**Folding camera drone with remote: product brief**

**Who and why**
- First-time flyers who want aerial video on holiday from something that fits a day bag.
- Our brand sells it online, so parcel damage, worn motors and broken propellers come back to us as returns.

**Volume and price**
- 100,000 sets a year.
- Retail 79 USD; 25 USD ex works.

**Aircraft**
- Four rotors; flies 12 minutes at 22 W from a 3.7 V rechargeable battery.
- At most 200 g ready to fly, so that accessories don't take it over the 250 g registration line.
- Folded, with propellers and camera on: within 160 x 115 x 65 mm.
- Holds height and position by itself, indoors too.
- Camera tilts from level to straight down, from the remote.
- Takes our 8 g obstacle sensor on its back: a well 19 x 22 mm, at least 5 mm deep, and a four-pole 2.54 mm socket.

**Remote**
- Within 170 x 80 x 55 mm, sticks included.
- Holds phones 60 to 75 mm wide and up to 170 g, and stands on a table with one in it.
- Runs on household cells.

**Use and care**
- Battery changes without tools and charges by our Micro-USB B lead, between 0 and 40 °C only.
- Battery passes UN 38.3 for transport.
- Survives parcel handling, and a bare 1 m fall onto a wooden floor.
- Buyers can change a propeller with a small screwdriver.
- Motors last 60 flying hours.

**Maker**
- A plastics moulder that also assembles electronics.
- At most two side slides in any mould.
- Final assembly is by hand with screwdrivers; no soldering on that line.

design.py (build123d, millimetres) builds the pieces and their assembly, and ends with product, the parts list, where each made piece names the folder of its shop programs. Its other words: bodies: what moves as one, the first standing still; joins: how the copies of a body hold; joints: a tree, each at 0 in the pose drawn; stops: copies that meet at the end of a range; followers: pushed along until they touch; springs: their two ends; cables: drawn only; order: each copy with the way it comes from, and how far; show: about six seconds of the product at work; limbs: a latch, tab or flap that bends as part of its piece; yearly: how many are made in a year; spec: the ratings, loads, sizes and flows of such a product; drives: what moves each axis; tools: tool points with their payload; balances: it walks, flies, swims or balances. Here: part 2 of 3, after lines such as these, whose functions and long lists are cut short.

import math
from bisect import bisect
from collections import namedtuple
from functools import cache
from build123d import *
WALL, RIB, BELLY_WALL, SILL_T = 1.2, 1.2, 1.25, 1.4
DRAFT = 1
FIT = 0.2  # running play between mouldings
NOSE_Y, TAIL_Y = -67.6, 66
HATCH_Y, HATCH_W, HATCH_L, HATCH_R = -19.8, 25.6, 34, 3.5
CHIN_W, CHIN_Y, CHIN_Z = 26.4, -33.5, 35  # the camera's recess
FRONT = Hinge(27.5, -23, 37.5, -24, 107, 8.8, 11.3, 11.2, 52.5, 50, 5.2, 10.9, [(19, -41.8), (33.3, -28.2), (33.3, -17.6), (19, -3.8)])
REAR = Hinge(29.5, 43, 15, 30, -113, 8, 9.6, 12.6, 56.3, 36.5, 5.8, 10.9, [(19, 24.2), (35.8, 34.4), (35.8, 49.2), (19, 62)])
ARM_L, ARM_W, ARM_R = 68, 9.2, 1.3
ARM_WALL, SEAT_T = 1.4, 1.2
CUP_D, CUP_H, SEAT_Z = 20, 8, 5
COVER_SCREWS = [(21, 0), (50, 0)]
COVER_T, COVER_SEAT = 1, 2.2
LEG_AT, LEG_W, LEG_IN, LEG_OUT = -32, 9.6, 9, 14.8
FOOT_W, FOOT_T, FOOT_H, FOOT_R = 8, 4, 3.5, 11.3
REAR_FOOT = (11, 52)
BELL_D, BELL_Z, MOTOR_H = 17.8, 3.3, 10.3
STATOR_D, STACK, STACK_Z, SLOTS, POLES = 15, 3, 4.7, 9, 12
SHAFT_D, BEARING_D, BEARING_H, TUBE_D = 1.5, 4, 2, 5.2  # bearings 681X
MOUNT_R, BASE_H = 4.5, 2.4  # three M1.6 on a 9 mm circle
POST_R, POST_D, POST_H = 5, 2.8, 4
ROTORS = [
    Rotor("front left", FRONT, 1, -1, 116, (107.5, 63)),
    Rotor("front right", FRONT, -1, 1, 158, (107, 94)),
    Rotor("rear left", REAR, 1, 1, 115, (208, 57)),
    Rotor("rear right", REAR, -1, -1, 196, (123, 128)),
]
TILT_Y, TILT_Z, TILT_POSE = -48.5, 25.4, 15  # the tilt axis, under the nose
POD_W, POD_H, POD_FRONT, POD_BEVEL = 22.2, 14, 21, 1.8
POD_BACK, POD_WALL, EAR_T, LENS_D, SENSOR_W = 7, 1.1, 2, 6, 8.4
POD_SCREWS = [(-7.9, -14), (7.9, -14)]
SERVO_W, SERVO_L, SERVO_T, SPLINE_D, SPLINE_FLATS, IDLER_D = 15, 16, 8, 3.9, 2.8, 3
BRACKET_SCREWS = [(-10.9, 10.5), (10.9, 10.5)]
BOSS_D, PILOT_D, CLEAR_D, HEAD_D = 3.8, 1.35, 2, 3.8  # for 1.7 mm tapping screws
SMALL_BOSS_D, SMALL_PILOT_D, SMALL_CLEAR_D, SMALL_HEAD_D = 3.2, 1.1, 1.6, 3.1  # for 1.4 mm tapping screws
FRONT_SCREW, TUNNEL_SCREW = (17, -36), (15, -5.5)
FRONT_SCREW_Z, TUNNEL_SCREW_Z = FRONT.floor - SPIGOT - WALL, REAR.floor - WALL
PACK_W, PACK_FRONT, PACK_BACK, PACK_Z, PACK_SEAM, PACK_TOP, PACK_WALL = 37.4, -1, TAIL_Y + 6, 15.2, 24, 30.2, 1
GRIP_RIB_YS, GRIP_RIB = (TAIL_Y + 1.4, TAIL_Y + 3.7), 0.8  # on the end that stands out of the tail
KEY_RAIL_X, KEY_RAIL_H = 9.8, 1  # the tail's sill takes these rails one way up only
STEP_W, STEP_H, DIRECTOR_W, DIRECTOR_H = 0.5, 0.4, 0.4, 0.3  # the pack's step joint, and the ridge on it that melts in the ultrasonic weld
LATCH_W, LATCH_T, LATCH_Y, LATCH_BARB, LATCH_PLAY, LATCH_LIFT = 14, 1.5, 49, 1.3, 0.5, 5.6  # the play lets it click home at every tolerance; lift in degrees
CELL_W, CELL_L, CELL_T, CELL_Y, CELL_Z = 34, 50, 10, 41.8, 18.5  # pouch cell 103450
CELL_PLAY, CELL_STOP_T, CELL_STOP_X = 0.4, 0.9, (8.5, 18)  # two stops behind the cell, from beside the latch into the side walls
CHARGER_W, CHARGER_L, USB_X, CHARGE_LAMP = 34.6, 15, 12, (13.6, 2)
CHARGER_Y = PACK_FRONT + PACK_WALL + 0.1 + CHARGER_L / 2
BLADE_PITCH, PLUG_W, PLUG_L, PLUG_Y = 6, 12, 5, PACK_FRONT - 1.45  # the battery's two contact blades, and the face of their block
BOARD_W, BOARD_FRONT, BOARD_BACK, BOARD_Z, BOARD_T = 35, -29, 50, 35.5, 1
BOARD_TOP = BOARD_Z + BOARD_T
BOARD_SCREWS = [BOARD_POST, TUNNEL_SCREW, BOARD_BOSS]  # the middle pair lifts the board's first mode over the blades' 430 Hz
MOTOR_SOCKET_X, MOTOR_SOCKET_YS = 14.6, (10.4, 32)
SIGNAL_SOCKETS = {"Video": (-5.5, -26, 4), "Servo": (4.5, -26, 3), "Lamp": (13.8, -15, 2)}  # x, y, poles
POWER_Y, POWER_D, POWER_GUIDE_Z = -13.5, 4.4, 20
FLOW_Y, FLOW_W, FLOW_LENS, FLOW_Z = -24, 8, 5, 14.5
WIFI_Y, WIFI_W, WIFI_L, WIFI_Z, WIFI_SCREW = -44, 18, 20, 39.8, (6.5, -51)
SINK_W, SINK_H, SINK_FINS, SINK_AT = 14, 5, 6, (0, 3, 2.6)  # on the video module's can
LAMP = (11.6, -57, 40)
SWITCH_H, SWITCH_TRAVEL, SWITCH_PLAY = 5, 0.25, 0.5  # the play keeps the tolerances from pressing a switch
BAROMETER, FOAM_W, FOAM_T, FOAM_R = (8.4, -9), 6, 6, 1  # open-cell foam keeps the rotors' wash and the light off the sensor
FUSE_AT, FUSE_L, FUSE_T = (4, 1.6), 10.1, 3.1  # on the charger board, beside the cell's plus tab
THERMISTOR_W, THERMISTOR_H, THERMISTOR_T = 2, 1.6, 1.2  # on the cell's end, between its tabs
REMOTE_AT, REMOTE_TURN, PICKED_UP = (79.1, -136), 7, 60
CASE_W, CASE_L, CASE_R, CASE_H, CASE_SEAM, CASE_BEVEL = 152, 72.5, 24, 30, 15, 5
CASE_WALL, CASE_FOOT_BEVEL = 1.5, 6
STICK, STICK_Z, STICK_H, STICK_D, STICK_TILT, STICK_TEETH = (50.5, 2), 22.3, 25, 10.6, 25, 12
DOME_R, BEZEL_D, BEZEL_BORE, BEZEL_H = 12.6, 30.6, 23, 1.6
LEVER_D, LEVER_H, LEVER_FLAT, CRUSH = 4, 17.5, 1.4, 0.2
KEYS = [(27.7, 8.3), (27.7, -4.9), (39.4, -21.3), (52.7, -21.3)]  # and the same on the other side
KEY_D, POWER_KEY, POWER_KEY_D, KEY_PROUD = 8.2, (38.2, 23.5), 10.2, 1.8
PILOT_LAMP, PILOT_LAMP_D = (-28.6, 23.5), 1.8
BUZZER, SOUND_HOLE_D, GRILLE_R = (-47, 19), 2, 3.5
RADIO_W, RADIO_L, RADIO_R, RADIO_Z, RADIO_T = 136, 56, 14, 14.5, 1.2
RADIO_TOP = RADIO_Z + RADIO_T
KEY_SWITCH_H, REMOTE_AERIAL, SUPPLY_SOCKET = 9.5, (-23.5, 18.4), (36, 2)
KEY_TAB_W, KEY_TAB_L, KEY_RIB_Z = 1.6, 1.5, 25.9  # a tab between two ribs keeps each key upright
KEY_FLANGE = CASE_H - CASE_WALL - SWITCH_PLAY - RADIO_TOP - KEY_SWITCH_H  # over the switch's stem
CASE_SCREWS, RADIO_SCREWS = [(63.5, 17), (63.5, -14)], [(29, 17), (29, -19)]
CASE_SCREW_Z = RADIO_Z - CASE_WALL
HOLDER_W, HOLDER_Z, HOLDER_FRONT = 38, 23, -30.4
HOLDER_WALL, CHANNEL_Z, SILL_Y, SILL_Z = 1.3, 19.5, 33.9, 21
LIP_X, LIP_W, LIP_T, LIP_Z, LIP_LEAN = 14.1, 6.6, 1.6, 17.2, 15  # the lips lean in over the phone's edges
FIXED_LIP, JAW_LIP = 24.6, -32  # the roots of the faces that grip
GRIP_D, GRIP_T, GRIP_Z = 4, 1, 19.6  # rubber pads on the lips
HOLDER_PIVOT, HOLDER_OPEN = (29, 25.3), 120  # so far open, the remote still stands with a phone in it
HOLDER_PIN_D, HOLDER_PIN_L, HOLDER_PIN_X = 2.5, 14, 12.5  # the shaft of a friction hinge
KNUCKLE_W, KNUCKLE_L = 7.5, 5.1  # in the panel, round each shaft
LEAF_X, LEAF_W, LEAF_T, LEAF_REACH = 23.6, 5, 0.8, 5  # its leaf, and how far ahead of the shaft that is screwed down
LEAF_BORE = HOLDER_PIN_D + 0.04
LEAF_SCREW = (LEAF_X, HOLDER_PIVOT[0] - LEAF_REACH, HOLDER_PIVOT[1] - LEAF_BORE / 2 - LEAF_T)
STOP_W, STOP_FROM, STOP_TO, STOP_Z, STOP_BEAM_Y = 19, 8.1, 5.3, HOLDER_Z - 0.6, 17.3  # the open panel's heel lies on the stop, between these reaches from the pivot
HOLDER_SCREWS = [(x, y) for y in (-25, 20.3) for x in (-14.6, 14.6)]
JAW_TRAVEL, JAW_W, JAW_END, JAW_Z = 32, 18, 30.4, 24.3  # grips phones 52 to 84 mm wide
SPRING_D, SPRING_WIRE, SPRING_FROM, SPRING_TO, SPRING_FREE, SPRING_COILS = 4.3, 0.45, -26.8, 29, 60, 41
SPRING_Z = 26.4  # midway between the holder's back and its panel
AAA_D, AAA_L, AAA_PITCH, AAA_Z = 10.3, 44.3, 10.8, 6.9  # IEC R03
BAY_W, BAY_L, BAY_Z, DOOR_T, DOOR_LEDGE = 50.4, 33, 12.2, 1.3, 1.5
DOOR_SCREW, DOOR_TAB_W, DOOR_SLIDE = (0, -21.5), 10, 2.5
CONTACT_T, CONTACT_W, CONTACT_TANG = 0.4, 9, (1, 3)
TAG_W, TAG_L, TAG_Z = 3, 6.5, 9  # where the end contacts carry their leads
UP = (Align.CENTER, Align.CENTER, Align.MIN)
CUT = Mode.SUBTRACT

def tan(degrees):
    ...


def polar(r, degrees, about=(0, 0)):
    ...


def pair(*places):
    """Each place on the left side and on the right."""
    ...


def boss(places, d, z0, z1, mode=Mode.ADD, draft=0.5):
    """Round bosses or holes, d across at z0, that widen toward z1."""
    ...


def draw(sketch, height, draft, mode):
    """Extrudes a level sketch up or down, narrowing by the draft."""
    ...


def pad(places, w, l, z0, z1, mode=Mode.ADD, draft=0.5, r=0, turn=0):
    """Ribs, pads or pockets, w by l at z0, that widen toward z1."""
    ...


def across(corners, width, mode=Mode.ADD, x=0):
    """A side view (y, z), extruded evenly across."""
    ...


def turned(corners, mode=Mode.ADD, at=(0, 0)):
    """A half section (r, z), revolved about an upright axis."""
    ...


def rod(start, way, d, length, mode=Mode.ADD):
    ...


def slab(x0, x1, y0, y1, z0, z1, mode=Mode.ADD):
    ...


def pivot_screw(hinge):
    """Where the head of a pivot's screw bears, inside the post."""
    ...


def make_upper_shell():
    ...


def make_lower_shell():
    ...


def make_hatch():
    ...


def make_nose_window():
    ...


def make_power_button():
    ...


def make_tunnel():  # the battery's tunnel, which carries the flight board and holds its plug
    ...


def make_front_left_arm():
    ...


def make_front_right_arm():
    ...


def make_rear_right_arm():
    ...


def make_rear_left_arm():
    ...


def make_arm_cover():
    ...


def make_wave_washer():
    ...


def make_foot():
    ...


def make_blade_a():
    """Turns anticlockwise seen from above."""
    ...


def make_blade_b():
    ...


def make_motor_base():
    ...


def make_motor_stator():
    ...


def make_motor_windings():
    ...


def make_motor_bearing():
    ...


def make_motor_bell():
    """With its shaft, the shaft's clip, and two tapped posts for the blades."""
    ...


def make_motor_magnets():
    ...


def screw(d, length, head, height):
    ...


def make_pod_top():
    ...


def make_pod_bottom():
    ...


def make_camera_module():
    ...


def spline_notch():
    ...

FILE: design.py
def make_servo_bracket():
    top, half, middle = CHIN_Z - TILT_Z, SERVO_T / 2, [(0, (SERVO_L - SERVO_T) / 2)]
    with BuildPart() as bracket:
        pad(middle, SERVO_W + 2.3, SERVO_L + 2.3, -half - 1.1, top, r=0.8)
        fillet(bracket.faces().sort_by(Axis.Z)[0].edges(), 0.7)
        across([(-half - 2, -0.9), (-0.9, -half - 2), (-half - 2, -half - 2)], 30, CUT)
        boss(BRACKET_SCREWS, BOSS_D - 0.3, top - 6.5, top)
        pad([(0, BRACKET_SCREWS[0][1])], 2 * BRACKET_SCREWS[1][0], 2.4, top - 6.5, top)
        with BuildPart(mode=CUT):
            pad(middle, SERVO_W + FIT, SERVO_L + FIT, -half, top + 1)
            across([(-half - 1, -0.4), (-0.4, -half - 1), (-half - 1, -half - 1)], 30, CUT)
        boss(BRACKET_SCREWS, PILOT_D, top - 5.4, top + 1, CUT, 0)
        add(spline_notch(), mode=CUT)
        rod((-SERVO_W / 2 - 0.6, 0, 0), (-1, 0, 0), IDLER_D, (POD_W - SERVO_W) / 2 - 0.7)
    return bracket.part


def make_servo_case():
    half = SERVO_T / 2
    with BuildPart() as case:
        slab(-SERVO_W / 2, SERVO_W / 2, -half, SERVO_L - half, -half, half)
        chamfer(case.edges().filter_by(Axis.X).group_by(Axis.Y)[0], 2.7)
        rod((SERVO_W / 2 - 3, 0, 0), (1, 0, 0), SPLINE_D + 0.1, 4, CUT)
    return case.part


def make_servo_output():
    with BuildPart() as output:
        rod((SERVO_W / 2 - 2.9, 0, 0), (1, 0, 0), SPLINE_D, (POD_W - SERVO_W) / 2 + 2.8)
        for way in (1, -1):
            slab(POD_W / 2 - EAR_T - 0.2, POD_W, -3, 3, way * SPLINE_FLATS / 2, way * 3, CUT)
    return output.part


# ================================================================ battery pack
def pack_half(far):
    """Tray or lid, from the seam to its far face, with the ribs that it is pinched by."""
    way, lean = math.copysign(1, far - PACK_SEAM), 2 * abs(far - PACK_SEAM) * tan(0.5)
    middle, length = [(0, (PACK_FRONT + PACK_BACK) / 2)], PACK_BACK - PACK_FRONT
    with BuildPart() as half:
        pad(middle, PACK_W - lean, length - lean, far, PACK_SEAM, r=1.5)
        fillet(half.faces().sort_by(Axis.Z)[-1 if way > 0 else 0].edges(), 0.8)
        pad([(0, y) for y in GRIP_RIB_YS], PACK_W + 2 * GRIP_RIB, 1, far - way, PACK_SEAM, r=0.4)
        pad(middle, PACK_W - lean - 2 * PACK_WALL, length - lean - 2 * PACK_WALL, far - way * PACK_WALL, PACK_SEAM - way, CUT, r=0.5)
    return half.part


def pack_rim(inset):
    """The seam's outline, so far inside the pack's wall."""
    with BuildSketch(Plane.XY.offset(PACK_SEAM)) as rim:
        with Locations((0, (PACK_FRONT + PACK_BACK) / 2)):
            RectangleRounded(PACK_W - 2 * inset, PACK_BACK - PACK_FRONT - 2 * inset, 1.55 - inset)
    return rim.sketch


def latch_way():
    with BuildPart() as way:
        pad([(0, PACK_BACK + 1)], LATCH_W + 2, 6, PACK_Z + PACK_WALL, PACK_SEAM + 1)
    return way.part


def pack_ports(more=0):
    with BuildPart() as ports:
        pad([(0, PACK_FRONT)], PLUG_W + 0.2 + more, 3, PACK_SEAM + 4.6, PACK_SEAM - 1)
        pad([(USB_X, PACK_FRONT)], 8 + more, 3, PACK_SEAM + 2.9, PACK_SEAM - 1)
    return ports.part


def make_pack_tray():
    floor, back, barb = PACK_Z + PACK_WALL, PACK_Z + LATCH_T, TAIL_Y - SILL_T - LATCH_PLAY
    bulkhead, inside = CHARGER_Y + CHARGER_L / 2 + 0.7, PACK_W - PACK_WALL
    stop_x, stop, end = sum(CELL_STOP_X) / 2, CELL_Y + CELL_L / 2 + CELL_PLAY, PACK_BACK - PACK_WALL + 0.2
    with BuildPart() as tray:
        add(pack_half(PACK_Z))
        with BuildPart():  # the step that locates the lid, with the energy director
            extrude(pack_rim(PACK_WALL - STEP_W), STEP_H)
            extrude(pack_rim(PACK_WALL - 0.02), STEP_H, mode=CUT)
            with BuildPart():
                ridge = PACK_WALL - STEP_W / 2 - 0.01
                draw(pack_rim(ridge - DIRECTOR_W / 2).moved(Pos(0, 0, STEP_H)), DIRECTOR_H, 30, Mode.ADD)
                draw(pack_rim(ridge + DIRECTOR_W / 2 - DIRECTOR_H * tan(30)).moved(Pos(0, 0, STEP_H + DIRECTOR_H)), -DIRECTOR_H, 30, CUT)
            add(pack_ports(0.4), mode=CUT)
        pad(pair((KEY_RAIL_X, (PACK_FRONT + TAIL_Y) / 2 + 0.5)), RIB, TAIL_Y - PACK_FRONT - 1, PACK_Z - KEY_RAIL_H, PACK_Z + 0.3, r=0.5)
        pad(pair((12.5, CELL_Y)), RIB, CELL_L - 6, CELL_Z, floor - 0.5)  # carry the cell clear of the latch
        pad([(0, LATCH_Y - 1.2)], 25, RIB, back + 1, floor - 0.5)  # stiffens the latch's root
        # the board lies between the front wall and a bulkhead, which three ribs tie together; the cell stands clear behind it
        pad([(0, bulkhead)], inside, RIB, PACK_SEAM, floor - 0.5)
        pad([(x, (PACK_FRONT + bulkhead) / 2 + 0.2) for x in (-10, 0, 10)], 0.9, bulkhead - PACK_FRONT - 0.6, PACK_SEAM - 4, floor - 0.5)
        pad(pair(*((17.1, CHARGER_Y + y) for y in (-4.5, 4.5))), 2, 1, PACK_SEAM - BOARD_T, floor - 0.5)
        # in a crash the cell meets the bulkhead, or these stops, before its tabs are pulled; two ribs back each on the end wall
        pad(pair((stop_x, stop + CELL_STOP_T / 2)), CELL_STOP_X[1] - CELL_STOP_X[0], CELL_STOP_T, PACK_SEAM, floor - 0.5)
        pad(pair(*((x, (stop + end) / 2) for x in (CELL_STOP_X[0] + CELL_STOP_T / 2, stop_x))), CELL_STOP_T, end - stop, PACK_SEAM, floor - 0.5)
        add(latch_way(), mode=CUT)
        slab(-LATCH_W / 2 - 1, LATCH_W / 2 + 1, LATCH_Y, PACK_BACK + 1, PACK_Z - 1, floor, CUT)
        tab = PACK_Z - 1.4
        across([(LATCH_Y - 1, back), (LATCH_Y - 1, PACK_Z), (barb - 3.6, PACK_Z), (barb - 0.6, PACK_Z - LATCH_BARB), (barb, PACK_Z - LATCH_BARB), (barb, PACK_Z),
                (TAIL_Y + 0.5, PACK_Z), (TAIL_Y + 0.9, tab), (PACK_BACK - 1.8, tab), (PACK_BACK - 1.2, tab - 0.8), (PACK_BACK, tab - 0.8), (PACK_BACK, tab + 1.6),
                (TAIL_Y + 2.6, tab + 1.6), (TAIL_Y + 1.2, back)], LATCH_W)
    return tray.part


def make_pack_lid():
    roof = PACK_TOP - PACK_WALL
    with BuildPart() as lid:
        add(pack_half(PACK_TOP))
        extrude(pack_rim(PACK_WALL - STEP_W - 0.05), STEP_H, mode=CUT)
        add(pack_ports(), mode=CUT)
        pad(pair(*((16.9, CHARGER_Y + y) for y in (-4.5, 4.5))), 1.4, 1, PACK_SEAM, PACK_SEAM + STEP_H + 0.5)  # clamp the board
        pad(pair(*((17.2, CHARGER_Y + y) for y in (-4.5, 4.5))), 2, 1, PACK_SEAM + STEP_H + 0.4, roof + 0.5)
        pad([(0, PACK_BACK - PACK_WALL / 2 - 0.1)], LATCH_W + 1.8, PACK_WALL, PACK_Z + 2.5, PACK_SEAM + STEP_H + 0.1)  # closes the tray, and stops the lifted latch
        pad([(0, PACK_BACK - 1.6)], LATCH_W + 8, RIB, PACK_TOP + GRIP_RIB, PACK_TOP - 0.3, r=0.5)  # for the thumb, over the finger that lifts the latch
        boss([(CHARGE_LAMP[0], CHARGER_Y + CHARGE_LAMP[1])], 2, roof - 0.5, PACK_TOP + 1, CUT, 0)
    return lid.part


def make_cell():
    with BuildPart() as cell:
        slab(-CELL_W / 2, CELL_W / 2, -CELL_L / 2, CELL_L / 2, 0, CELL_T)
        fillet(cell.edges().filter_by(Axis.Y), 2.5)
    return cell.part


def board(w, l, r, t, holes=(), y=0):
    with BuildPart() as blank:
        with BuildSketch():
            with Locations((0, y)):
                RectangleRounded(w, l, r)
            if holes:
                with Locations(*holes):
                    Circle(CLEAR_D / 2, mode=CUT)
        extrude(amount=t)
    return blank.part


def make_charger_board():
    return board(CHARGER_W, CHARGER_L, 1, BOARD_T)


def make_pack_socket():
    with BuildPart() as socket:
        slab(-PLUG_W / 2, PLUG_W / 2, 0, 7, 0, 4.5)
        for x in (-BLADE_PITCH / 2, BLADE_PITCH / 2):
            slab(x - 0.3, x + 0.3, -1, 5.6, 0.6, 4, CUT)
    return socket.part


def make_usb_socket():  # Micro-USB B receptacle, mouth 6.9 x 1.85
    with BuildPart() as socket:
        slab(-3.75, 3.75, 0, 5.6, 0, 2.6)
        slab(-3.45, 3.45, -1, 4, 0.4, 2.25, CUT)
        slab(-2.5, 2.5, 0.8, 4.5, 1.3, 1.9)
    return socket.part


def make_pack_fuse():
    with BuildPart() as fuse:
        slab(-FUSE_L / 2, FUSE_L / 2, -FUSE_T / 2, FUSE_T / 2, 0, FUSE_T)
    return fuse.part


def make_thermistor():
    """Its back lies on y = 0."""
    with BuildPart() as thermistor:
        slab(-THERMISTOR_W / 2, THERMISTOR_W / 2, -THERMISTOR_T, 0, -THERMISTOR_H / 2, THERMISTOR_H / 2)
    return thermistor.part


# ================================================================ electrics
def make_flight_board():
    return board(BOARD_W, BOARD_BACK - BOARD_FRONT, 2, BOARD_T, pair(*BOARD_SCREWS), (BOARD_FRONT + BOARD_BACK) / 2)


def make_barometer_foam():
    with BuildPart() as foam:
        with BuildSketch():
            RectangleRounded(FOAM_W, FOAM_W, FOAM_R)
        extrude(amount=FOAM_T)
    return foam.part


def make_battery_plug():
    """Hangs from the board; its face lies on y = 0."""
    low = PACK_SEAM - BOARD_Z
    with BuildPart() as plug:
        slab(-PLUG_W / 2, PLUG_W / 2, -PLUG_L, 0, low, 0)
        for x in (-BLADE_PITCH / 2, BLADE_PITCH / 2):
            slab(x - 0.3, x + 0.3, -1, PACK_FRONT - PLUG_Y + 5.1, low + 0.8, low + 3.8)
    return plug.part


def wafer(poles, pitch, depth, height, end):
    """A shrouded, keyed board socket along x."""
    half = pitch * (poles - 1) / 2 + end
    with BuildPart() as socket:
        slab(-half, half, -depth / 2, depth / 2, 0, height)
        slab(0.45 - half, half - 0.45, 0.45 - depth / 2, depth / 2 - 0.45, 1.5, height + 1, CUT)
        slab(-0.5, 0.5, 0, depth, 2, height + 1, CUT)
    return socket.part


def wafer_plug(poles, pitch, depth, height, end):
    half = pitch * (poles - 1) / 2 + end
    with BuildPart() as plug:
        slab(0.44 - half, half - 0.44, 0.44 - depth / 2, depth / 2 - 0.44, 1.5, height + 1.5)
        slab(-0.45, 0.45, 0, depth / 2, 2.1, height + 1.5)
    return plug.part


MOTOR_WAFER, SIGNAL_WAFER = (3, 2, 4.4, 6.5, 2.3), (1.25, 3.2, 4.2, 1.5)  # Molex Micro-Lock Plus 2.0 and PicoBlade, without their latches


def make_head_socket():  # 2.54 mm socket strip, four poles
    with BuildPart() as socket:
        slab(-5.3, 5.3, -1.25, 1.25, 0, 8.5)
        with Locations((0, 0, 8.5)), GridLocations(2.54, 0, 4, 1):
            Box(0.9, 0.9, 10, mode=CUT)
    return socket.part


def make_video_module():
    with BuildPart() as module:
        slab(-WIFI_W / 2, WIFI_W / 2, -WIFI_L / 2, WIFI_L / 2, 0, 0.8)
        slab(-7, 7, -4, 7, 0.8, 2.6)
        boss(pair((WIFI_SCREW[0], WIFI_SCREW[1] - WIFI_Y)), SMALL_CLEAR_D, -1, 2, CUT, 0)
    return module.part


def make_heat_sink():
    with BuildPart() as sink:
        slab(-SINK_W / 2, SINK_W / 2, -SINK_W / 2, SINK_W / 2, 0, 1)
        with GridLocations((SINK_W - 0.7) / (SINK_FINS - 1), 0, SINK_FINS, 1):
            Box(0.7, SINK_W, SINK_H, align=UP)
    return sink.part


def make_flow_camera():
    with BuildPart() as camera:
        slab(-FLOW_W / 2, FLOW_W / 2, -FLOW_W / 2, FLOW_W / 2, 0, 3.5)
        boss([(0, 0)], FLOW_LENS, -2.5, 0, draft=0)
        boss([(0, 0)], 2, -3, -2.2, CUT, 0)
    return camera.part


def make_lamp():
    with BuildPart() as lamp:
        turned([(0, 0), (1.9, 0), (1.9, 1), (1.5, 1), (1.5, 3.7), (1.1, 4.7), (0, 5.2)])
        for x in (-1.27, 1.27):
            slab(x - 0.25, x + 0.25, -0.25, 0.25, -4, 0)
    return lamp.part


def make_switch_body():
    with BuildPart() as body:
        slab(-3, 3, -3, 3, 0, 3.5)
        for y in (-2.25, 2.25):
            slab(-4.5, 4.5, y - 0.35, y + 0.35, 0, 0.3)
        boss([(0, 0)], 3.6, 2.7 - SWITCH_TRAVEL, 4, CUT, 0)
    return body.part


def switch_button(height):
    with BuildPart() as button:
        boss([(0, 0)], 3.5, 2.7, height, draft=0)
        chamfer(button.faces().sort_by(Axis.Z)[-1].edges(), 0.2)
    return button.part


# ================================================================ remote
def case_form(far, bevel, inset=0):
    """The upper or lower half's outside, or the room in it."""
    way = math.copysign(1, far - CASE_SEAM)
    with BuildPart() as form:
        with BuildSketch(Plane.XY.offset(CASE_SEAM)) as plan:
            RectangleRounded(CASE_W - 2 * inset, CASE_L - 2 * inset, CASE_R - inset)
        draw(plan.sketch, far - way * inset - CASE_SEAM, DRAFT, Mode.ADD)
        chamfer(form.faces().sort_by(Axis.Z)[-1 if way > 0 else 0].edges(), bevel - 0.58 * inset)
    return form.part


def pivot_notches():
    y, z = HOLDER_PIVOT
    with BuildPart() as notches:
        pad([(HOLDER_W / 2 + 0.9, y)], 2, HOLDER_PIN_D + FIT, z, CHANNEL_Z - 3)
        rod((HOLDER_W / 2 - 0.1, y, z), (1, 0, 0), HOLDER_PIN_D + FIT, 2)
        mirror(about=Plane.YZ)
    return notches.part


def stop_face():
    """The foot and the top (y, z) of the face that the open holder's heel meets."""
    y, z = HOLDER_PIVOT
    return [polar(reach, -HOLDER_OPEN, polar(z - HOLDER_Z, -HOLDER_OPEN - 90, (y, z))) for reach in (STOP_FROM, STOP_TO)]


def heel_window(top=CHANNEL_Z + 0.5):
    """The opening in the channel's floor through which the holder's heel swings."""
    with BuildPart() as window:
        slab(-HOLDER_W / 2 - FIT + 0.05, HOLDER_W / 2 + FIT - 0.05, stop_face()[0][0], SILL_Y, CHANNEL_Z - CASE_WALL - 0.5, top)
    return window.part


def key_places():
    return [*pair(*KEYS), POWER_KEY]


@cache
def make_remote_top():
    roof, back, (foot, crest) = CASE_H - CASE_WALL, CASE_L / 2, stop_face()
    with BuildPart() as top:
        add(case_form(CASE_H, CASE_BEVEL))
        with BuildPart(mode=CUT):
            add(case_form(CASE_H, CASE_BEVEL, CASE_WALL))
            pad([(0, 0)], HOLDER_W + 2 * (FIT + CASE_WALL), CASE_L + 4, CHANNEL_Z - CASE_WALL, CASE_H, CUT)
            boss(pair(*CASE_SCREWS, *RADIO_SCREWS), BOSS_D, RADIO_TOP, CASE_H, CUT)
        with BuildPart(mode=CUT):  # the phone holder's channel; its sill, and the stop on its beam
            pad([(0, 0)], HOLDER_W + 2 * FIT - 0.1, CASE_L + 4, CHANNEL_Z, CASE_H + 1)
            add(heel_window())
            across([(SILL_Y, CHANNEL_Z), (SILL_Y + 1.4, SILL_Z), (back + 3, SILL_Z), (back + 3, CHANNEL_Z - 1), (SILL_Y, CHANNEL_Z - 1)], HOLDER_W + 4, CUT)
            across([(STOP_BEAM_Y, CHANNEL_Z - 1), (foot[0], CHANNEL_Z - 1), foot, crest, (crest[0], STOP_Z), (STOP_BEAM_Y, STOP_Z)], STOP_W, CUT)
            pad([(0, STOP_BEAM_Y)], HOLDER_W + 4, 3 * CASE_WALL, STOP_Z, CHANNEL_Z - 1, CUT)
        pad([(0, STOP_BEAM_Y)], HOLDER_W, CASE_WALL, STOP_Z - CASE_WALL, RADIO_TOP, CUT)
        pad([(0, STOP_BEAM_Y + 2)], STOP_W - 2 * CASE_WALL, 4, STOP_Z - CASE_WALL, RADIO_TOP, CUT)
        add(pivot_notches(), mode=CUT)
        pad(pair((LIP_X, FIXED_LIP - 2.3), (LIP_X, JAW_LIP + 0.8)), LIP_W + 1.2, 5, CHANNEL_Z - CASE_WALL - 0.5, CHANNEL_Z + 0.5, CUT, 0)  # the holder's lips stow in these
        with BuildPart():  # each friction hinge is screwed to a boss, and lies in a cradle
            boss([LEAF_SCREW[:2]], BOSS_D, LEAF_SCREW[2] + LEAF_T, roof + 0.5)
            pad([(LEAF_X, HOLDER_PIVOT[0] - 1.3)], RIB, 5.4, HOLDER_PIVOT[1] + 1, roof + 0.5)
            rod((LEAF_X - LEAF_W, *HOLDER_PIVOT), (1, 0, 0), LEAF_BORE + 2 * LEAF_T + 0.05, 2 * LEAF_W, CUT)
            mirror(about=Plane.YZ)
        boss(pair(LEAF_SCREW[:2]), PILOT_D, roof + 0.3, LEAF_SCREW[2], CUT, 0)
        for (x, y), d in zip(key_places(), [KEY_D] * 2 * len(KEYS) + [POWER_KEY_D]):
            pad([(x + side * (KEY_TAB_W / 2 + 0.65), y - d / 2 - 2) for side in (1, -1)], 1, 2, KEY_RIB_Z, roof + 0.5, draft=0)
        for at in pair(STICK):
            turned([(0, roof), (BEZEL_D / 2, roof), (BEZEL_D / 2, CASE_H + 0.3), (BEZEL_BORE / 2 + 0.6, CASE_H + BEZEL_H), (0, CASE_H + BEZEL_H)], at=at)
        boss(pair(STICK), BEZEL_BORE, roof - 0.5, CASE_H + 3, CUT, DRAFT)
        boss(pair(*KEYS), KEY_D + 0.4, roof - 0.5, CASE_H + 1, CUT, 0)
        boss([POWER_KEY], POWER_KEY_D + 0.4, roof - 0.5, CASE_H + 1, CUT, 0)
        boss([PILOT_LAMP], PILOT_LAMP_D, roof - 0.5, CASE_H + 1, CUT, 0)
        boss(pair(*CASE_SCREWS, *RADIO_SCREWS), PILOT_D, RADIO_TOP + 7, RADIO_TOP - 1, CUT, 0)
    return top.part


def contact_places():
    """x, y and heading of each contact; the first and the last carry the leads."""
    end = BAY_W / 2
    return [(end, -AAA_PITCH, 180), (-end, -AAA_PITCH / 2, 0), (end, AAA_PITCH / 2, 180), (-end, AAA_PITCH, 0)]


def door_outline(more):
    with BuildSketch() as outline:
        RectangleRounded(BAY_W + 2 * (DOOR_LEDGE + more), BAY_L + 2 * (DOOR_LEDGE + more), 1.5)
        with Locations((DOOR_SCREW[0], DOOR_SCREW[1] + 1.5)):
            RectangleRounded(9 + 2 * more, 11 + 2 * more, 3)
    return outline.sketch


def tab_window():
    with BuildPart() as window:
        pad([(0, BAY_L / 2 + 2)], DOOR_TAB_W + 1, 6, CASE_WALL, BAY_Z + 3)
    return window.part


def contact_windows():
    """In the bay's roof: the two wired contacts go in here, and clip over its wall."""
    x, y, _ = contact_places()[0]
    with BuildPart() as windows:
        for side in (1, -1):
            pad([(side * (x - 2.9), side * y)], 5.8, CONTACT_W + 0.6, BAY_Z, BAY_Z + 2, draft=0)
            pad([(side * x, side * y)], 2 * DOOR_T + 0.4, TAG_W + FIT, BAY_Z, BAY_Z + 2, draft=0)
    return windows.part


@cache
def make_remote_bottom():
    with BuildPart() as bottom:
        add(case_form(0, CASE_FOOT_BEVEL))
        with BuildPart(mode=CUT):
            add(case_form(0, CASE_FOOT_BEVEL, CASE_WALL))
            pad([(0, 0)], BAY_W + 2 * DOOR_T, BAY_L + 2 * DOOR_T, BAY_Z + DOOR_T, 0, CUT, r=1.5)
            pad([(0, -DOOR_SLIDE / 2)], BAY_W + 2 * DOOR_LEDGE + 2.6, BAY_L + 2 * DOOR_LEDGE + 2.6 + DOOR_SLIDE, DOOR_T + 1.2, 0, CUT, r=2.5)
            pad([(0, DOOR_SCREW[1])], 12, 16, DOOR_T + 1.2, 0, CUT, r=4)
            boss([DOOR_SCREW], BOSS_D, 8, 0, CUT)
            boss(pair(*CASE_SCREWS), HEAD_D + 2.4, RADIO_Z, 0, CUT)
            pad(pair((40, CASE_L / 2 - 1.6), (40, 1.6 - CASE_L / 2)), 1.2, 4.4, CASE_SEAM + 1, 0, CUT)
        pad(pair((40, CASE_L / 2 - 2.7), (40, 2.7 - CASE_L / 2)), 1.1, 2, CASE_SEAM + 1.6, CASE_SEAM - 1, draft=0)  # locate the top
        pad([(0, 0)], BAY_W, BAY_L, BAY_Z, -1, CUT, r=0.3)
        with Locations((0, 0), (0, -DOOR_SLIDE)):
            add(extrude(door_outline(0.15), DOOR_T, mode=Mode.PRIVATE), mode=CUT)
        add(tab_window(), mode=CUT)
        slab(-DOOR_TAB_W / 2 - 0.5, DOOR_TAB_W / 2 + 0.5, BAY_L / 2 - 1, BAY_L / 2 + DOOR_LEDGE + 0.15, 0, CASE_WALL + 1, CUT)
        pad([(x - math.copysign(CONTACT_TANG[0] / 2, x), y) for x, y, _ in contact_places()[1:3]], *CONTACT_TANG, BAY_Z - 1, BAY_Z + 2, CUT, 0)
        add(contact_windows(), mode=CUT)
        boss([DOOR_SCREW], PILOT_D, 6.9, 0, CUT, 0)
        boss([BUZZER, *(polar(GRILLE_R, a, BUZZER) for a in range(0, 360, 60))], SOUND_HOLE_D, -1, CASE_WALL + 1, CUT, 0)
        boss(pair(*CASE_SCREWS), HEAD_D, CASE_SCREW_Z, -1, CUT)
        boss(pair(*CASE_SCREWS), CLEAR_D, CASE_SCREW_Z - 1, RADIO_Z + 1, CUT, 0)
    return bottom.part


def make_cell_door():
    edge = BAY_L / 2 + DOOR_LEDGE
    with BuildPart() as door:
        extrude(door_outline(0), DOOR_T)
        across([(edge - 1.4, 1), (edge, 1), (edge, CASE_WALL + 0.05), (edge + 1.7, CASE_WALL + 0.05), (edge + 2.1, CASE_WALL + 0.45), (edge + 2.1, CASE_WALL + 1.15), (edge - 1.4, CASE_WALL + 1.15)], DOOR_TAB_W)
        boss([DOOR_SCREW], CLEAR_D, -1, 2, CUT, 0)
        with Locations(DOOR_SCREW):
            Cone(1.65, CLEAR_D / 2, 0.65, align=UP, mode=CUT)
    return door.part


def make_door_screw():
    with BuildPart() as part:
        turned([(0, -6), (0.5, -6), (0.85, -5.5), (0.85, -0.8), (1.65, 0), (0, 0)])
        Box(1.8, 0.35, 1, mode=CUT)
        Box(0.35, 1.8, 1, mode=CUT)
    return part.part


def contact(springs, dimples):
    """A cell contact against the wall x = 0. A pair's barbed tang is pressed through the bay's roof; a single one clips over the wall, and ends in a tag."""
    ys = [*springs, *dimples]
    with BuildPart() as plate:
        slab(0, CONTACT_T, min(ys) - CONTACT_W / 2, max(ys) + CONTACT_W / 2, AAA_Z - CONTACT_W / 2, BAY_Z)
        if len(ys) > 1:
            pad([(CONTACT_TANG[0] / 2, 0)], CONTACT_TANG[0], CONTACT_TANG[1] + 0.04, BAY_Z - 0.4, BAY_Z + 1.8, draft=0)
        else:
            slab(-DOOR_T - CONTACT_T, CONTACT_T, -TAG_W / 2, TAG_W / 2, BAY_Z, BAY_Z + CONTACT_T)
            slab(-DOOR_T - CONTACT_T, -DOOR_T, -TAG_W / 2, TAG_W / 2, TAG_Z, BAY_Z)
            slab(-TAG_L, -DOOR_T, -TAG_W / 2, TAG_W / 2, TAG_Z - CONTACT_T, TAG_Z)
        for y in dimples:
            rod((0, y, AAA_Z), (1, 0, 0), 4, 1)
        for y in springs:
            with Locations(Plane((CONTACT_T, y, AAA_Z), z_dir=(1, 0, 0)).location):
                length = BAY_W - AAA_L - 1 - CONTACT_T + 0.2
                Cone(3.6, 1.4, length, align=UP)
                Cone(3.1, 0.9, length, align=UP, mode=CUT)
    return plate.part


def make_aaa_cell():
    with BuildPart() as cell:
        turned([(0, 0), (4.75, 0), (AAA_D / 2, 0.5), (AAA_D / 2, AAA_L - 1.7), (4.75, AAA_L - 1.2), (1.85, AAA_L - 1.2), (1.85, AAA_L), (0, AAA_L)])
    return cell.part


def make_remote_board():
    return board(RADIO_W, RADIO_L, RADIO_R, RADIO_T, pair(*CASE_SCREWS, *RADIO_SCREWS))


def key_cap(d):
    """Rests on its switch's stem, whose top is z = 0; its flange keeps it in the case."""
    flange, top = KEY_FLANGE, KEY_FLANGE + SWITCH_PLAY + CASE_WALL + KEY_PROUD
    with BuildPart() as cap:
        turned([(2.1, -2.5), (3, -2.5), (3.1, flange - 1.1), (d / 2 + 0.8, flange - 1.1), (d / 2 + 0.8, flange), (d / 2, flange), (d / 2 - 0.05, top), (0, top),
                (0, top - 1.8), (1.2, top - 1.8), (1.25, 0), (1.85, 0), (1.85, -2.3)])
        fillet(cap.faces().sort_by(Axis.Z)[-1].edges(), 0.7)
        slab(-KEY_TAB_W / 2, KEY_TAB_W / 2, -d / 2 - 0.8 - KEY_TAB_L, -d / 2, flange - 1.1, flange)
    return cap.part


def make_key():
    return key_cap(KEY_D)


def make_power_key():
    return key_cap(POWER_KEY_D)


def make_stick():
    """About its pivot: the dome that closes the case, and a fluted grip with a toothed crown."""
    with BuildPart() as stick:
        Sphere(DOME_R)
        boss([(0, 0)], STICK_D, STICK_H, 5, draft=DRAFT)
        Sphere(DOME_R - WALL, mode=CUT)
        split(bisect_by=Plane.XY.offset(1))
        turned([(0, LEVER_H + 1.8), (2, LEVER_H + 1.8), (2.1, STICK_H - 1.6), (4.2, STICK_H), (0, STICK_H)], CUT)
        with PolarLocations(4.4, STICK_TEETH):
            with Locations((0, 0, STICK_H)):
                Box(3.6, 1, 2, mode=CUT)
        boss([polar(STICK_D / 2 + 0.3, 360 * k / STICK_TEETH) for k in range(STICK_TEETH)], 1.1, STICK_H - 8, STICK_H + 1, CUT, DRAFT)
        with BuildSketch(Plane.XY.offset(LEVER_H)):  # three crush ribs press the lever against its flat
            Circle((LEVER_D + FIT) / 2)
            with Locations((0, LEVER_D / 2 + LEVER_FLAT)):
                Rectangle(2 * LEVER_D, LEVER_D, mode=CUT)
            with PolarLocations((LEVER_D - CRUSH) / 2 + 0.3, 3, 180, 270):
                Circle(0.3, mode=CUT)
        extrude(amount=-10, mode=CUT)
    return stick.part

def make_stick_frame():  # with its yoke and lever
    top = 3.4
    window = top * tan(STICK_TILT) + LEVER_D / 2 / math.cos(math.radians(STICK_TILT))
    with BuildPart() as frame:
        slab(-6.5, 6.5, -6.5, 6.5, RADIO_TOP - STICK_Z, top)
        slab(6.5, 8.5, -4.2, 4.2, RADIO_TOP - STICK_Z, top - 0.4)  # potentiometers
        slab(-4.2, 4.2, 6.5, 8.5, RADIO_TOP - STICK_Z, top - 0.4)
        slab(-5.5, 5.5, -5.5, 5.5, -5, top - 0.5, CUT)
        slab(-window, window, -window, window, 0, top + 1, CUT)
        rod((-7, 0, 0), (1, 0, 0), 2.1, 14, CUT)
    return frame.part


def make_stick_yoke():
    with BuildPart() as yoke:
        slab(-5.4, 5.4, -3.2, 3.2, -1.4, 1.4)
        rod((-6.4, 0, 0), (1, 0, 0), 2, 12.8)
        slab(-3.6, 3.6, -2.05, 2.05, -2, 2, CUT)
        rod((0, -4, 0), (0, 1, 0), 1.6, 8, CUT)
    return yoke.part


def make_stick_lever():
    with BuildPart() as lever:
        boss([(0, 0)], LEVER_D, -2.5, LEVER_H, draft=0)
        rod((0, -3.1, 0), (0, 1, 0), 1.5, 6.2)
        slab(-3, 3, LEVER_FLAT, 3, 9, LEVER_H + 1, CUT)
    return lever.part


def holder_form(inset=0):
    """The holder panel's outside, or the room under it."""
    back, low = CASE_L / 2 - 0.3, HOLDER_Z - bool(inset)
    chine = back - (CASE_BEVEL - 0.1) + CASE_H - inset * math.sqrt(2)
    with BuildPart() as form:
        pad([(0, (HOLDER_FRONT + back) / 2)], HOLDER_W - 0.15 - 2 * inset, back - HOLDER_FRONT - 0.15 - 2 * inset, CASE_H - inset, low)
        across([(chine - 35, 35), (45, 35), (45, chine - 45)], 50, CUT)
    return form.part


def jaw_mouth():
    with BuildPart() as mouth:
        pad([(0, HOLDER_FRONT)], JAW_W + 2 * FIT, 4, CASE_H - HOLDER_WALL, HOLDER_Z - 1)
    return mouth.part


def make_holder_panel():
    y, z = HOLDER_PIVOT
    seat = JAW_Z + 1
    with BuildPart() as panel:
        add(holder_form())
        with BuildPart(mode=CUT):
            add(holder_form(HOLDER_WALL))
            boss(HOLDER_SCREWS, SMALL_BOSS_D, seat, CASE_H, CUT)
            pad([(0, SPRING_FROM - 0.8)], SPRING_D - 0.2, 1.5, JAW_Z + 0.1, CASE_H, CUT)
            pad(pair((JAW_W / 2 + FIT + 0.6, -27.5)), 1.1, 4.6, seat + 0.2, CASE_H, CUT)
        add(jaw_mouth(), mode=CUT)
        boss(HOLDER_SCREWS, SMALL_PILOT_D, CASE_H - 1, JAW_Z, CUT, 0)
        pad(pair(((HOLDER_W - KNUCKLE_W) / 2 - 0.15, y + 0.2)), KNUCKLE_W, KNUCKLE_L, STOP_Z, CASE_H - HOLDER_WALL + 0.1)
        for side in (1, -1):
            rod((side * HOLDER_PIN_X, y, z), (side, 0, 0), HOLDER_PIN_D - 0.03, 8, CUT)
    return panel.part


def lip_y(root, z):
    """The gripping face of the lip that begins at y = root."""
    return root - math.copysign((HOLDER_Z - z) * tan(LIP_LEAN), root)


def lips(root, top):
    behind = math.copysign(LIP_T, root)
    for x in (LIP_X, -LIP_X):
        across([(lip_y(root, z) + more, z) for z, more in ((top, 0), (LIP_Z, 0), (LIP_Z, behind), (top, behind))], LIP_W, x=x)


def make_holder_back():
    seat, front, knuckle = JAW_Z + 1, HOLDER_FRONT + HOLDER_WALL + FIT, HOLDER_PIVOT[0] - 2.6
    with BuildPart() as plate:
        slab(-17.4, 17.4, front, knuckle, HOLDER_Z, JAW_Z - FIT)
        slab(1.6 - HOLDER_PIN_X, HOLDER_PIN_X - 1.6, front, HOLDER_PIVOT[0] + 3, HOLDER_Z, JAW_Z - FIT)
        boss(HOLDER_SCREWS, SMALL_HEAD_D + 2, seat, HOLDER_Z, draft=0)
        lips(FIXED_LIP, HOLDER_Z)
        boss(HOLDER_SCREWS, SMALL_HEAD_D, seat - 1.1, HOLDER_Z - 1, CUT)
        boss(HOLDER_SCREWS, SMALL_CLEAR_D, HOLDER_Z, seat + 1, CUT, 0)
    return plate.part


def make_holder_jaw():
    front, back, top = 0.2 - CASE_L / 2, HOLDER_FRONT - 0.02, CASE_H - HOLDER_WALL - FIT
    stop = HOLDER_SCREWS[0][1] + SMALL_HEAD_D / 2 + 1 + JAW_TRAVEL
    with BuildPart() as jaw:
        pad([(0, (front + back) / 2)], HOLDER_W - 0.15, back - front - 0.1, CASE_H, JAW_Z)
        across([(front - 1, CASE_H - CASE_BEVEL - 1), (front + CASE_BEVEL + 1, CASE_H + 1), (front - 1, CASE_H + 1)], 50, CUT)
        pad([(0, JAW_LIP - 1.3)], HOLDER_W - 2, 1.6, CHANNEL_Z + 0.4, JAW_Z)
        lips(JAW_LIP, JAW_Z)
        # the tongue, with the spring's window and two stop tabs that run along the panel's walls
        slab(-JAW_W / 2, JAW_W / 2, back - 1, JAW_END, JAW_Z, JAW_Z + 1.3)
        pad([(0, stop + 2.5)], HOLDER_W - 2 * (HOLDER_WALL + FIT) - 0.1, 5, JAW_Z + 1.3, JAW_Z, draft=0)
        pad([(0, (back - 1 + JAW_END) / 2)], SPRING_D + 3.2, JAW_END - back + 0.9, top, JAW_Z + 1)
        pad([(0, (back + 1 + SPRING_TO) / 2)], SPRING_D + 0.4, SPRING_TO - back - 1, JAW_Z - 0.01, top + 1, CUT)
    return jaw.part


def make_holder_spring():
    with BuildPart() as spring:
        boss([(0, 0)], SPRING_D, 0, SPRING_TO - SPRING_FROM, draft=0)
        boss([(0, 0)], SPRING_D - 2 * SPRING_WIRE, -1, SPRING_TO - SPRING_FROM + 1, CUT, 0)
    return spring.part


def make_grip_pad():
    with BuildPart() as disc:
        boss([(0, 0)], GRIP_D, -GRIP_T, 0, draft=0)
    return disc.part


def make_hinge_leaf():
    """Curled tight round its shaft, along x; the tab points to -y."""
    low = -LEAF_BORE / 2 - LEAF_T
    with BuildPart() as leaf:
        rod((-LEAF_W / 2, 0, 0), (1, 0, 0), LEAF_BORE + 2 * LEAF_T, LEAF_W)
        slab(-LEAF_W / 2, LEAF_W / 2, -LEAF_REACH - LEAF_W / 2, 0, low, low + LEAF_T)
        rod((-LEAF_W, 0, 0), (1, 0, 0), LEAF_BORE, 2 * LEAF_W, CUT)
        boss([(0, -LEAF_REACH)], CLEAR_D, low - 1, 0, CUT, 0)
    return leaf.part


def make_holder_pin():
    r = HOLDER_PIN_D / 2
    with BuildPart() as pin:
        turned([(0, 0), (r - 0.2, 0), (r, 0.2), (r, HOLDER_PIN_L - 0.2), (r - 0.2, HOLDER_PIN_L), (0, HOLDER_PIN_L)])
    return pin.part


# ================================================================ places
def at_arm(rotor):
    h = rotor.hinge
    return Location((rotor.side * h.x, h.y, h.floor + FIT), (0, 0, h.angle if rotor.side > 0 else 180 - h.angle))


def at_motor(rotor):
    return at_arm(rotor) * Pos(ARM_L, 0, SEAT_Z)


def at_bell(rotor):
    return Location(at_motor(rotor).position, (0, 0, rotor.posts))


def at_blade(rotor, k):
    return Location((at_bell(rotor) * Pos(POST_R * (1 - 2 * k), 0, MOTOR_H)).position, (0, 0, rotor.blades[k]))


FLIP = Rot(180, 0, 0)
AT_TILT = Pos(0, TILT_Y, TILT_Z)
AT_POD = AT_TILT * Rot(TILT_POSE, 0, 0)
AT_REMOTE = Location((*REMOTE_AT, 0), (0, 0, REMOTE_TURN))
AT_SWITCH = Pos(0, POWER_Y, BOARD_Z) * FLIP
AT_STICKS = [AT_REMOTE * Pos(x, y, STICK_Z) for x, y in pair(STICK)]
AT_KEYS = [AT_REMOTE * Pos(x, y, RADIO_TOP) for x, y in key_places()]
AT_MOTOR_SOCKETS = [Location((x, y, BOARD_TOP), (0, 0, 90)) for y in MOTOR_SOCKET_YS for x, _ in pair((MOTOR_SOCKET_X, 0))]
AT_SIGNAL = {name: Location((x, y, BOARD_TOP), (0, 0, 90 * (poles == 2))) for name, (x, y, poles) in SIGNAL_SOCKETS.items()}
AT_SUPPLY = AT_REMOTE * Pos(*SUPPLY_SOCKET, RADIO_Z) * FLIP
AT_CONTACTS = [AT_REMOTE * Location((x, y, 0), (0, 0, turn)) for x, y, turn in contact_places()]
AT_CELLS = [AT_REMOTE * Location((way * (BAY_W / 2 - 1 - AAA_L), y, AAA_Z), (0, way * 90, 0)) for y, way in ((-AAA_PITCH, 1), (0, -1), (AAA_PITCH, 1))]

if __name__ == "__main__":
    cover, foot, blade_a, blade_b = make_arm_cover(), make_foot(), make_blade_a(), make_blade_b()
    base, stator, windings, bearing, bell, magnets = make_motor_base(), make_motor_stator(), make_motor_windings(), make_motor_bearing(), make_motor_bell(), make_motor_magnets()
    blade_screw, motor_screw = screw(1.6, 3.5, 4.6, 0.6), screw(1.6, 3, 3.2, 1.3)
    long_screw, shell_screw, board_screw, small_screw, pod_screw = screw(1.7, 8, 3.2, 1.4), screw(1.7, 6, 3.2, 1.4), screw(1.7, 5, 3.2, 1.4), screw(1.4, 4, 2.7, 1.15), screw(1.4, 5, 2.7, 1.15)
    motor_socket, motor_plug, lamp = wafer(*MOTOR_WAFER), wafer_plug(*MOTOR_WAFER), make_lamp()
    switch, key_stem, key, stick = make_switch_body(), switch_button(KEY_SWITCH_H), make_key(), make_stick()
    frame, yoke, lever, pin, aaa = make_stick_frame(), make_stick_yoke(), make_stick_lever(), make_holder_pin(), make_aaa_cell()
    grip, leaf, washer = make_grip_pad(), make_hinge_leaf(), make_wave_washer()
    assembly = Compound(children=[
        Location() * make_lower_shell(),  # Lower shell-1
        Location() * make_upper_shell(),  # Upper shell-1
        Location() * make_hatch(),  # Hatch-1
        Location() * make_nose_window(),  # Nose window-1
        Location() * make_tunnel(),  # Battery tunnel-1
        Pos(0, POWER_Y, POWER_GUIDE_Z) * make_power_button(),  # Power button-1
        at_arm(ROTORS[0]) * make_front_left_arm(),  # Front left arm-1
        at_arm(ROTORS[1]) * make_front_right_arm(),  # Front right arm-1
        at_arm(ROTORS[2]) * make_rear_left_arm(),  # Rear left arm-1
        at_arm(ROTORS[3]) * make_rear_right_arm(),  # Rear right arm-1
        *[at_arm(r) * Pos(0, 0, -FIT) * washer for r in ROTORS],  # Wave washer
        *[Pos(x, y, z) * FLIP * shell_screw for x, y, z in pair(pivot_screw(FRONT), pivot_screw(REAR))],  # Pivot screw
        *[at_arm(r) * cover for r in ROTORS],  # Arm cover
        *[at_arm(r) * Location((ARM_L, 0, -FRONT.floor - FIT), (0, 0, r.side * LEG_AT)) * Pos(FOOT_R, 0, 0) * foot for r in ROTORS[:2]],  # Foot
        *[Location((x, y, 0), (0, 0, 90)) * foot for x, y in pair(REAR_FOOT)],  # Foot
        *[at_motor(r) * base for r in ROTORS],  # Motor base
        *[at_motor(r) * stator for r in ROTORS],  # Motor stator
        *[at_motor(r) * windings for r in ROTORS],  # Motor windings
        *[at_motor(r) * Pos(0, 0, z) * bearing for r in ROTORS for z in (0, STACK_Z + STACK + 0.3 - BEARING_H)],  # Motor bearing
        *[at_bell(r) * bell for r in ROTORS],  # Motor bell
        *[at_bell(r) * magnets for r in ROTORS],  # Motor magnets
        *[at_blade(r, k) * blade_a for r in ROTORS if r.hand > 0 for k in (0, 1)],  # Blade A
        *[at_blade(r, k) * blade_b for r in ROTORS if r.hand < 0 for k in (0, 1)],  # Blade B
        *[at_blade(r, k) * Pos(0, 0, POST_H) * blade_screw for r in ROTORS for k in (0, 1)],  # Blade screw
        *[at_motor(r) * Pos(*polar(MOUNT_R, a), -SEAT_T) * FLIP * motor_screw for r in ROTORS for a in (0, 120, 240)],  # Motor screw
        *[at_arm(r) * Pos(x, y, COVER_SEAT - COVER_T) * FLIP * small_screw for r in ROTORS for x, y in COVER_SCREWS],  # Cover screw
        AT_TILT * make_servo_bracket(),  # Servo bracket-1
        AT_TILT * make_servo_case(),  # Servo case-1
        AT_POD * make_servo_output(),  # Servo output-1
        AT_POD * make_pod_top(),  # Pod top-1
        AT_POD * make_pod_bottom(),  # Pod bottom-1
        AT_POD * make_camera_module(),  # Camera module-1
        *[AT_POD * Pos(x, y, -1.2) * FLIP * pod_screw for x, y in POD_SCREWS],  # Pod screw
        Pos(0, 0, BOARD_Z) * make_flight_board(),  # Flight board-1
        Pos(*BAROMETER, BOARD_TOP) * make_barometer_foam(),  # Barometer foam-1
        Pos(0, PLUG_Y, BOARD_Z) * make_battery_plug(),  # Battery plug-1
        Pos(0, HATCH_Y, BOARD_TOP) * make_head_socket(),  # Head socket-1
        *[place * motor_socket for place in AT_MOTOR_SOCKETS],  # Motor socket
        *[place * motor_plug for place in AT_MOTOR_SOCKETS],  # Motor plug
        AT_SIGNAL["Video"] * wafer(4, *SIGNAL_WAFER),  # Video socket-1
        AT_SIGNAL["Video"] * wafer_plug(4, *SIGNAL_WAFER),  # Video plug-1
        AT_SIGNAL["Servo"] * wafer(3, *SIGNAL_WAFER),  # Servo socket-1
        AT_SIGNAL["Servo"] * wafer_plug(3, *SIGNAL_WAFER),  # Servo plug-1
        AT_SIGNAL["Lamp"] * wafer(2, *SIGNAL_WAFER),  # Lamp socket-1
        AT_SIGNAL["Lamp"] * wafer_plug(2, *SIGNAL_WAFER),  # Lamp plug-1
        AT_SWITCH * switch,  # Power switch-1
        AT_SWITCH * switch_button(SWITCH_H),  # Power switch stem-1
        Pos(0, WIFI_Y, WIFI_Z) * make_video_module(),  # Video module-1
        Pos(0, WIFI_Y, WIFI_Z) * Pos(*SINK_AT) * make_heat_sink(),  # Heat sink-1
        Pos(0, FLOW_Y, FLOW_Z) * make_flow_camera(),  # Flow camera-1
        *[Location(place, (90, 0, 0)) * lamp for place in pair(LAMP)],  # Lamp
        *[Pos(x, y, z) * FLIP * shell_screw for x, y, z in pair((*FRONT_SCREW, FRONT_SCREW_Z), (*TUNNEL_SCREW, TUNNEL_SCREW_Z))],  # Shell screw
        *[Pos(x, y, BOARD_TOP) * board_screw for x, y in pair(*BOARD_SCREWS)],  # Board screw
        *[Pos(x, TILT_Y + y, CHIN_Z + BELLY_WALL) * board_screw for x, y in BRACKET_SCREWS],  # Bracket screw
        *[Pos(x, y, WIFI_Z + 0.8) * small_screw for x, y in pair(WIFI_SCREW)],  # Module screw
        Location() * make_pack_tray(),  # Pack tray-1
        Location() * make_pack_lid(),  # Pack lid-1
        Pos(0, CELL_Y, CELL_Z) * make_cell(),  # Pouch cell-1
        Pos(0, CHARGER_Y, PACK_SEAM - BOARD_T) * make_charger_board(),  # Charger board-1
        Pos(0, PACK_FRONT, PACK_SEAM) * make_pack_socket(),  # Pack socket-1
        Pos(USB_X, PACK_FRONT + 0.3, PACK_SEAM) * make_usb_socket(),  # USB socket-1
        Pos(FUSE_AT[0], CHARGER_Y + FUSE_AT[1], PACK_SEAM) * make_pack_fuse(),  # Pack fuse-1
        Pos(0, CELL_Y - CELL_L / 2, PACK_SEAM + 2) * make_thermistor(),  # Thermistor-1
        AT_REMOTE * make_remote_bottom(),  # Remote bottom-1
        AT_REMOTE * make_remote_top(),  # Remote top-1
        AT_REMOTE * Pos(0, 0, RADIO_Z) * make_remote_board(),  # Remote board-1
        *[place * switch for place in AT_KEYS],  # Key switch
        *[place * key_stem for place in AT_KEYS],  # Key switch stem
        *[place * Pos(0, 0, KEY_SWITCH_H) * key for place in AT_KEYS[:-1]],  # Key
        AT_KEYS[-1] * Pos(0, 0, KEY_SWITCH_H) * make_power_key(),  # Power key-1
        *[place * frame for place in AT_STICKS],  # Stick frame
        *[place * yoke for place in AT_STICKS],  # Stick yoke
        *[place * lever for place in AT_STICKS],  # Stick lever
        *[place * stick for place in AT_STICKS],  # Stick
        AT_REMOTE * make_holder_panel(),  # Holder panel-1
        AT_REMOTE * make_holder_back(),  # Holder back-1
        AT_REMOTE * make_holder_jaw(),  # Holder jaw-1
        AT_REMOTE * Location((0, SPRING_FROM, SPRING_Z), (-90, 0, 0)) * make_holder_spring(),  # Holder spring-1
        *[AT_REMOTE * Location((side * HOLDER_PIN_X, *HOLDER_PIVOT), (0, side * 90, 0)) * pin for side in (1, -1)],  # Holder pin
        *[AT_REMOTE * Pos(x, y, z) * leaf for x, y, z in pair((LEAF_X, *HOLDER_PIVOT))],  # Hinge leaf
        *[AT_REMOTE * Pos(x, y, z) * FLIP * board_screw for x, y, z in pair(LEAF_SCREW)],  # Hinge screw
        *[AT_REMOTE * Location((side * LIP_X, lip_y(y, GRIP_Z), GRIP_Z), (-math.copysign(90 + LIP_LEAN, y), 0, 0)) * grip for y in (FIXED_LIP, JAW_LIP) for side in (1, -1)],  # Grip pad
        *[AT_REMOTE * Pos(x, y, JAW_Z - 0.1) * FLIP * small_screw for x, y in HOLDER_SCREWS],  # Holder screw
        AT_CONTACTS[0] * contact([], [0]),  # Plus contact-1
        AT_CONTACTS[1] * contact([-AAA_PITCH / 2], [AAA_PITCH / 2]),  # Left link contact-1
        AT_CONTACTS[2] * contact([AAA_PITCH / 2], [-AAA_PITCH / 2]),  # Right link contact-1
        AT_CONTACTS[3] * contact([0], []),  # Minus contact-1
        AT_SUPPLY * wafer(2, *SIGNAL_WAFER),  # Supply socket-1
        AT_SUPPLY * wafer_plug(2, *SIGNAL_WAFER),  # Supply plug-1
        *[place * aaa for place in AT_CELLS],  # AAA cell
        AT_REMOTE * make_cell_door(),  # Cell door-1
        AT_REMOTE * Pos(*DOOR_SCREW, 0) * FLIP * make_door_screw(),  # Door screw-1
        *[AT_REMOTE * Pos(x, y, RADIO_Z) * FLIP * board_screw for x, y in pair(*RADIO_SCREWS)],  # Remote board screw
        *[AT_REMOTE * Pos(x, y, CASE_SCREW_Z) * FLIP * long_screw for x, y in pair(*CASE_SCREWS)],  # Case screw
    ])

#PRODUCT
GREY, BLACK, SOLDER_MASK = "#a7a7b6 plastic", "#2b2a2b plastic", "#1c6b3a plastic"
MOTOR = "brushless outrunner motor 1503, 5000 KV, 3.7 V, 3.3 A, with blade posts, 24 AWG leads and plug"
SERVO = "micro servo 2 g, 3.7 V, coreless motor, gearbox 200:1, potentiometer, 0.02 N m"
FRICTION_HINGE = f"friction hinge (torque hinge) 0.1 N m, curled leaf on a knurled shaft {HOLDER_PIN_D} x {HOLDER_PIN_L}"
STICK_UNIT = "joystick unit 13 mm, two 10k potentiometers, spring centred"
POWER_SWITCH, KEY_SWITCH = (f"tactile switch 6 x 6 x {h}, surface mount, 1.6 N" for h in (SWITCH_H, KEY_SWITCH_H))


def made(folder, finish, material="ABS", **more):
    return {"folder": folder, "material": material, "finish": finish, **more}


def bought(name, material, finish, grams, **more):
    return {"bought": name, "material": material, "finish": finish, "grams": grams, **more}


def thread(male, d, pitch, at, z0, z1):
    return {"male": male, "d": d, "pitch": pitch, "from": [*at, z0], "to": [*at, z1]}


def connector(kind, name, grams):
    return {f"{kind} socket": bought(f"{name} board socket", "PA6", "white plastic", grams), f"{kind} plug": bought(f"{name} plug, keyed", "PA6", "white plastic", grams)}


PIECES = {
    "Lower shell": made("lower_shell", GREY),
    "Upper shell": made("upper_shell", GREY),
    "Hatch": made("hatch", GREY),
    "Nose window": made("nose_window", "#15171a plastic", "PC"),
    "Battery tunnel": made("tunnel", GREY),
    "Power button": made("power_button", GREY),
    "Front left arm": made("front_left_arm", GREY),
    "Front right arm": made("front_right_arm", GREY),
    "Rear left arm": made("rear_left_arm", GREY),
    "Rear right arm": made("rear_right_arm", GREY),
    "Arm cover": made("arm_cover", GREY),
    "Foot": made("foot", "black rubber", "TPE"),
    "Blade A": made("blade_a", BLACK, "PA6"),
    "Blade B": made("blade_b", BLACK, "PA6"),
    "Servo bracket": made("servo_bracket", BLACK),
    "Pod top": made("pod_top", "#141416 plastic"),
    "Pod bottom": made("pod_bottom", "#141416 plastic"),
    "Pack tray": made("pack_tray", GREY),
    "Pack lid": made("pack_lid", GREY),
    "Flight board": made("flight_board", SOLDER_MASK, "FR4"),
    "Barometer foam": made("barometer_foam", "black foam", "foam"),
    "Charger board": made("charger_board", SOLDER_MASK, "FR4"),
    "Remote board": made("remote_board", SOLDER_MASK, "FR4"),
    "Remote top": made("remote_top", BLACK),
    "Remote bottom": made("remote_bottom", BLACK),
    "Cell door": made("cell_door", BLACK),
    "Key": made("key", BLACK),
    "Power key": made("power_key", BLACK),
    "Stick": made("stick", BLACK),
    "Holder panel": made("holder_panel", BLACK),
    "Holder back": made("holder_back", BLACK),
    "Holder jaw": made("holder_jaw", BLACK),
    "Holder spring": made("holder_spring", "steel", "spring steel"),
    "Motor base": bought(MOTOR, "aluminium", "aluminium", 0.7, threads=[thread(False, 1.6, 0.35, polar(MOUNT_R, a), 0, BASE_H) for a in (0, 120, 240)]),
    "Motor stator": bought(MOTOR, "electrical steel", "dark grey paint", 1.6),
    "Motor windings": bought(MOTOR, "copper", "copper", 1.3),
    "Motor bearing": bought(MOTOR, "bearing steel", "steel", 0.12),
    "Motor bell": bought(MOTOR, "steel and aluminium", "chrome", 2.2, threads=[thread(False, 1.6, 0.35, at, MOTOR_H + POST_H, MOTOR_H - 0.4) for at in pair((POST_R, 0))]),
    "Motor magnets": bought(MOTOR, "neodymium", "nickel", 0.9),
    "Servo case": bought(SERVO, "ABS", "black plastic", 1.9),
    "Servo output": bought(SERVO, "acetal", "white plastic", 0.1),
    "Camera module": bought("camera module 1080p, fixed focus, 3.3 V, with flat cable", "glass and plastic", "black plastic", 1),
    "Flow camera": bought("optical flow camera module, 3.3 V, with flat cable", "glass and plastic", "black plastic", 0.5),
    "Video module": bought("Wi-Fi video module for two cameras, 3.7 V 0.3 A, with aerial lead", "FR4", "steel", 1.8),
    "Heat sink": bought(f"finned heat sink {SINK_W} x {SINK_W} x {SINK_H}, with thermal tape", "aluminium", "aluminium", 1.2),
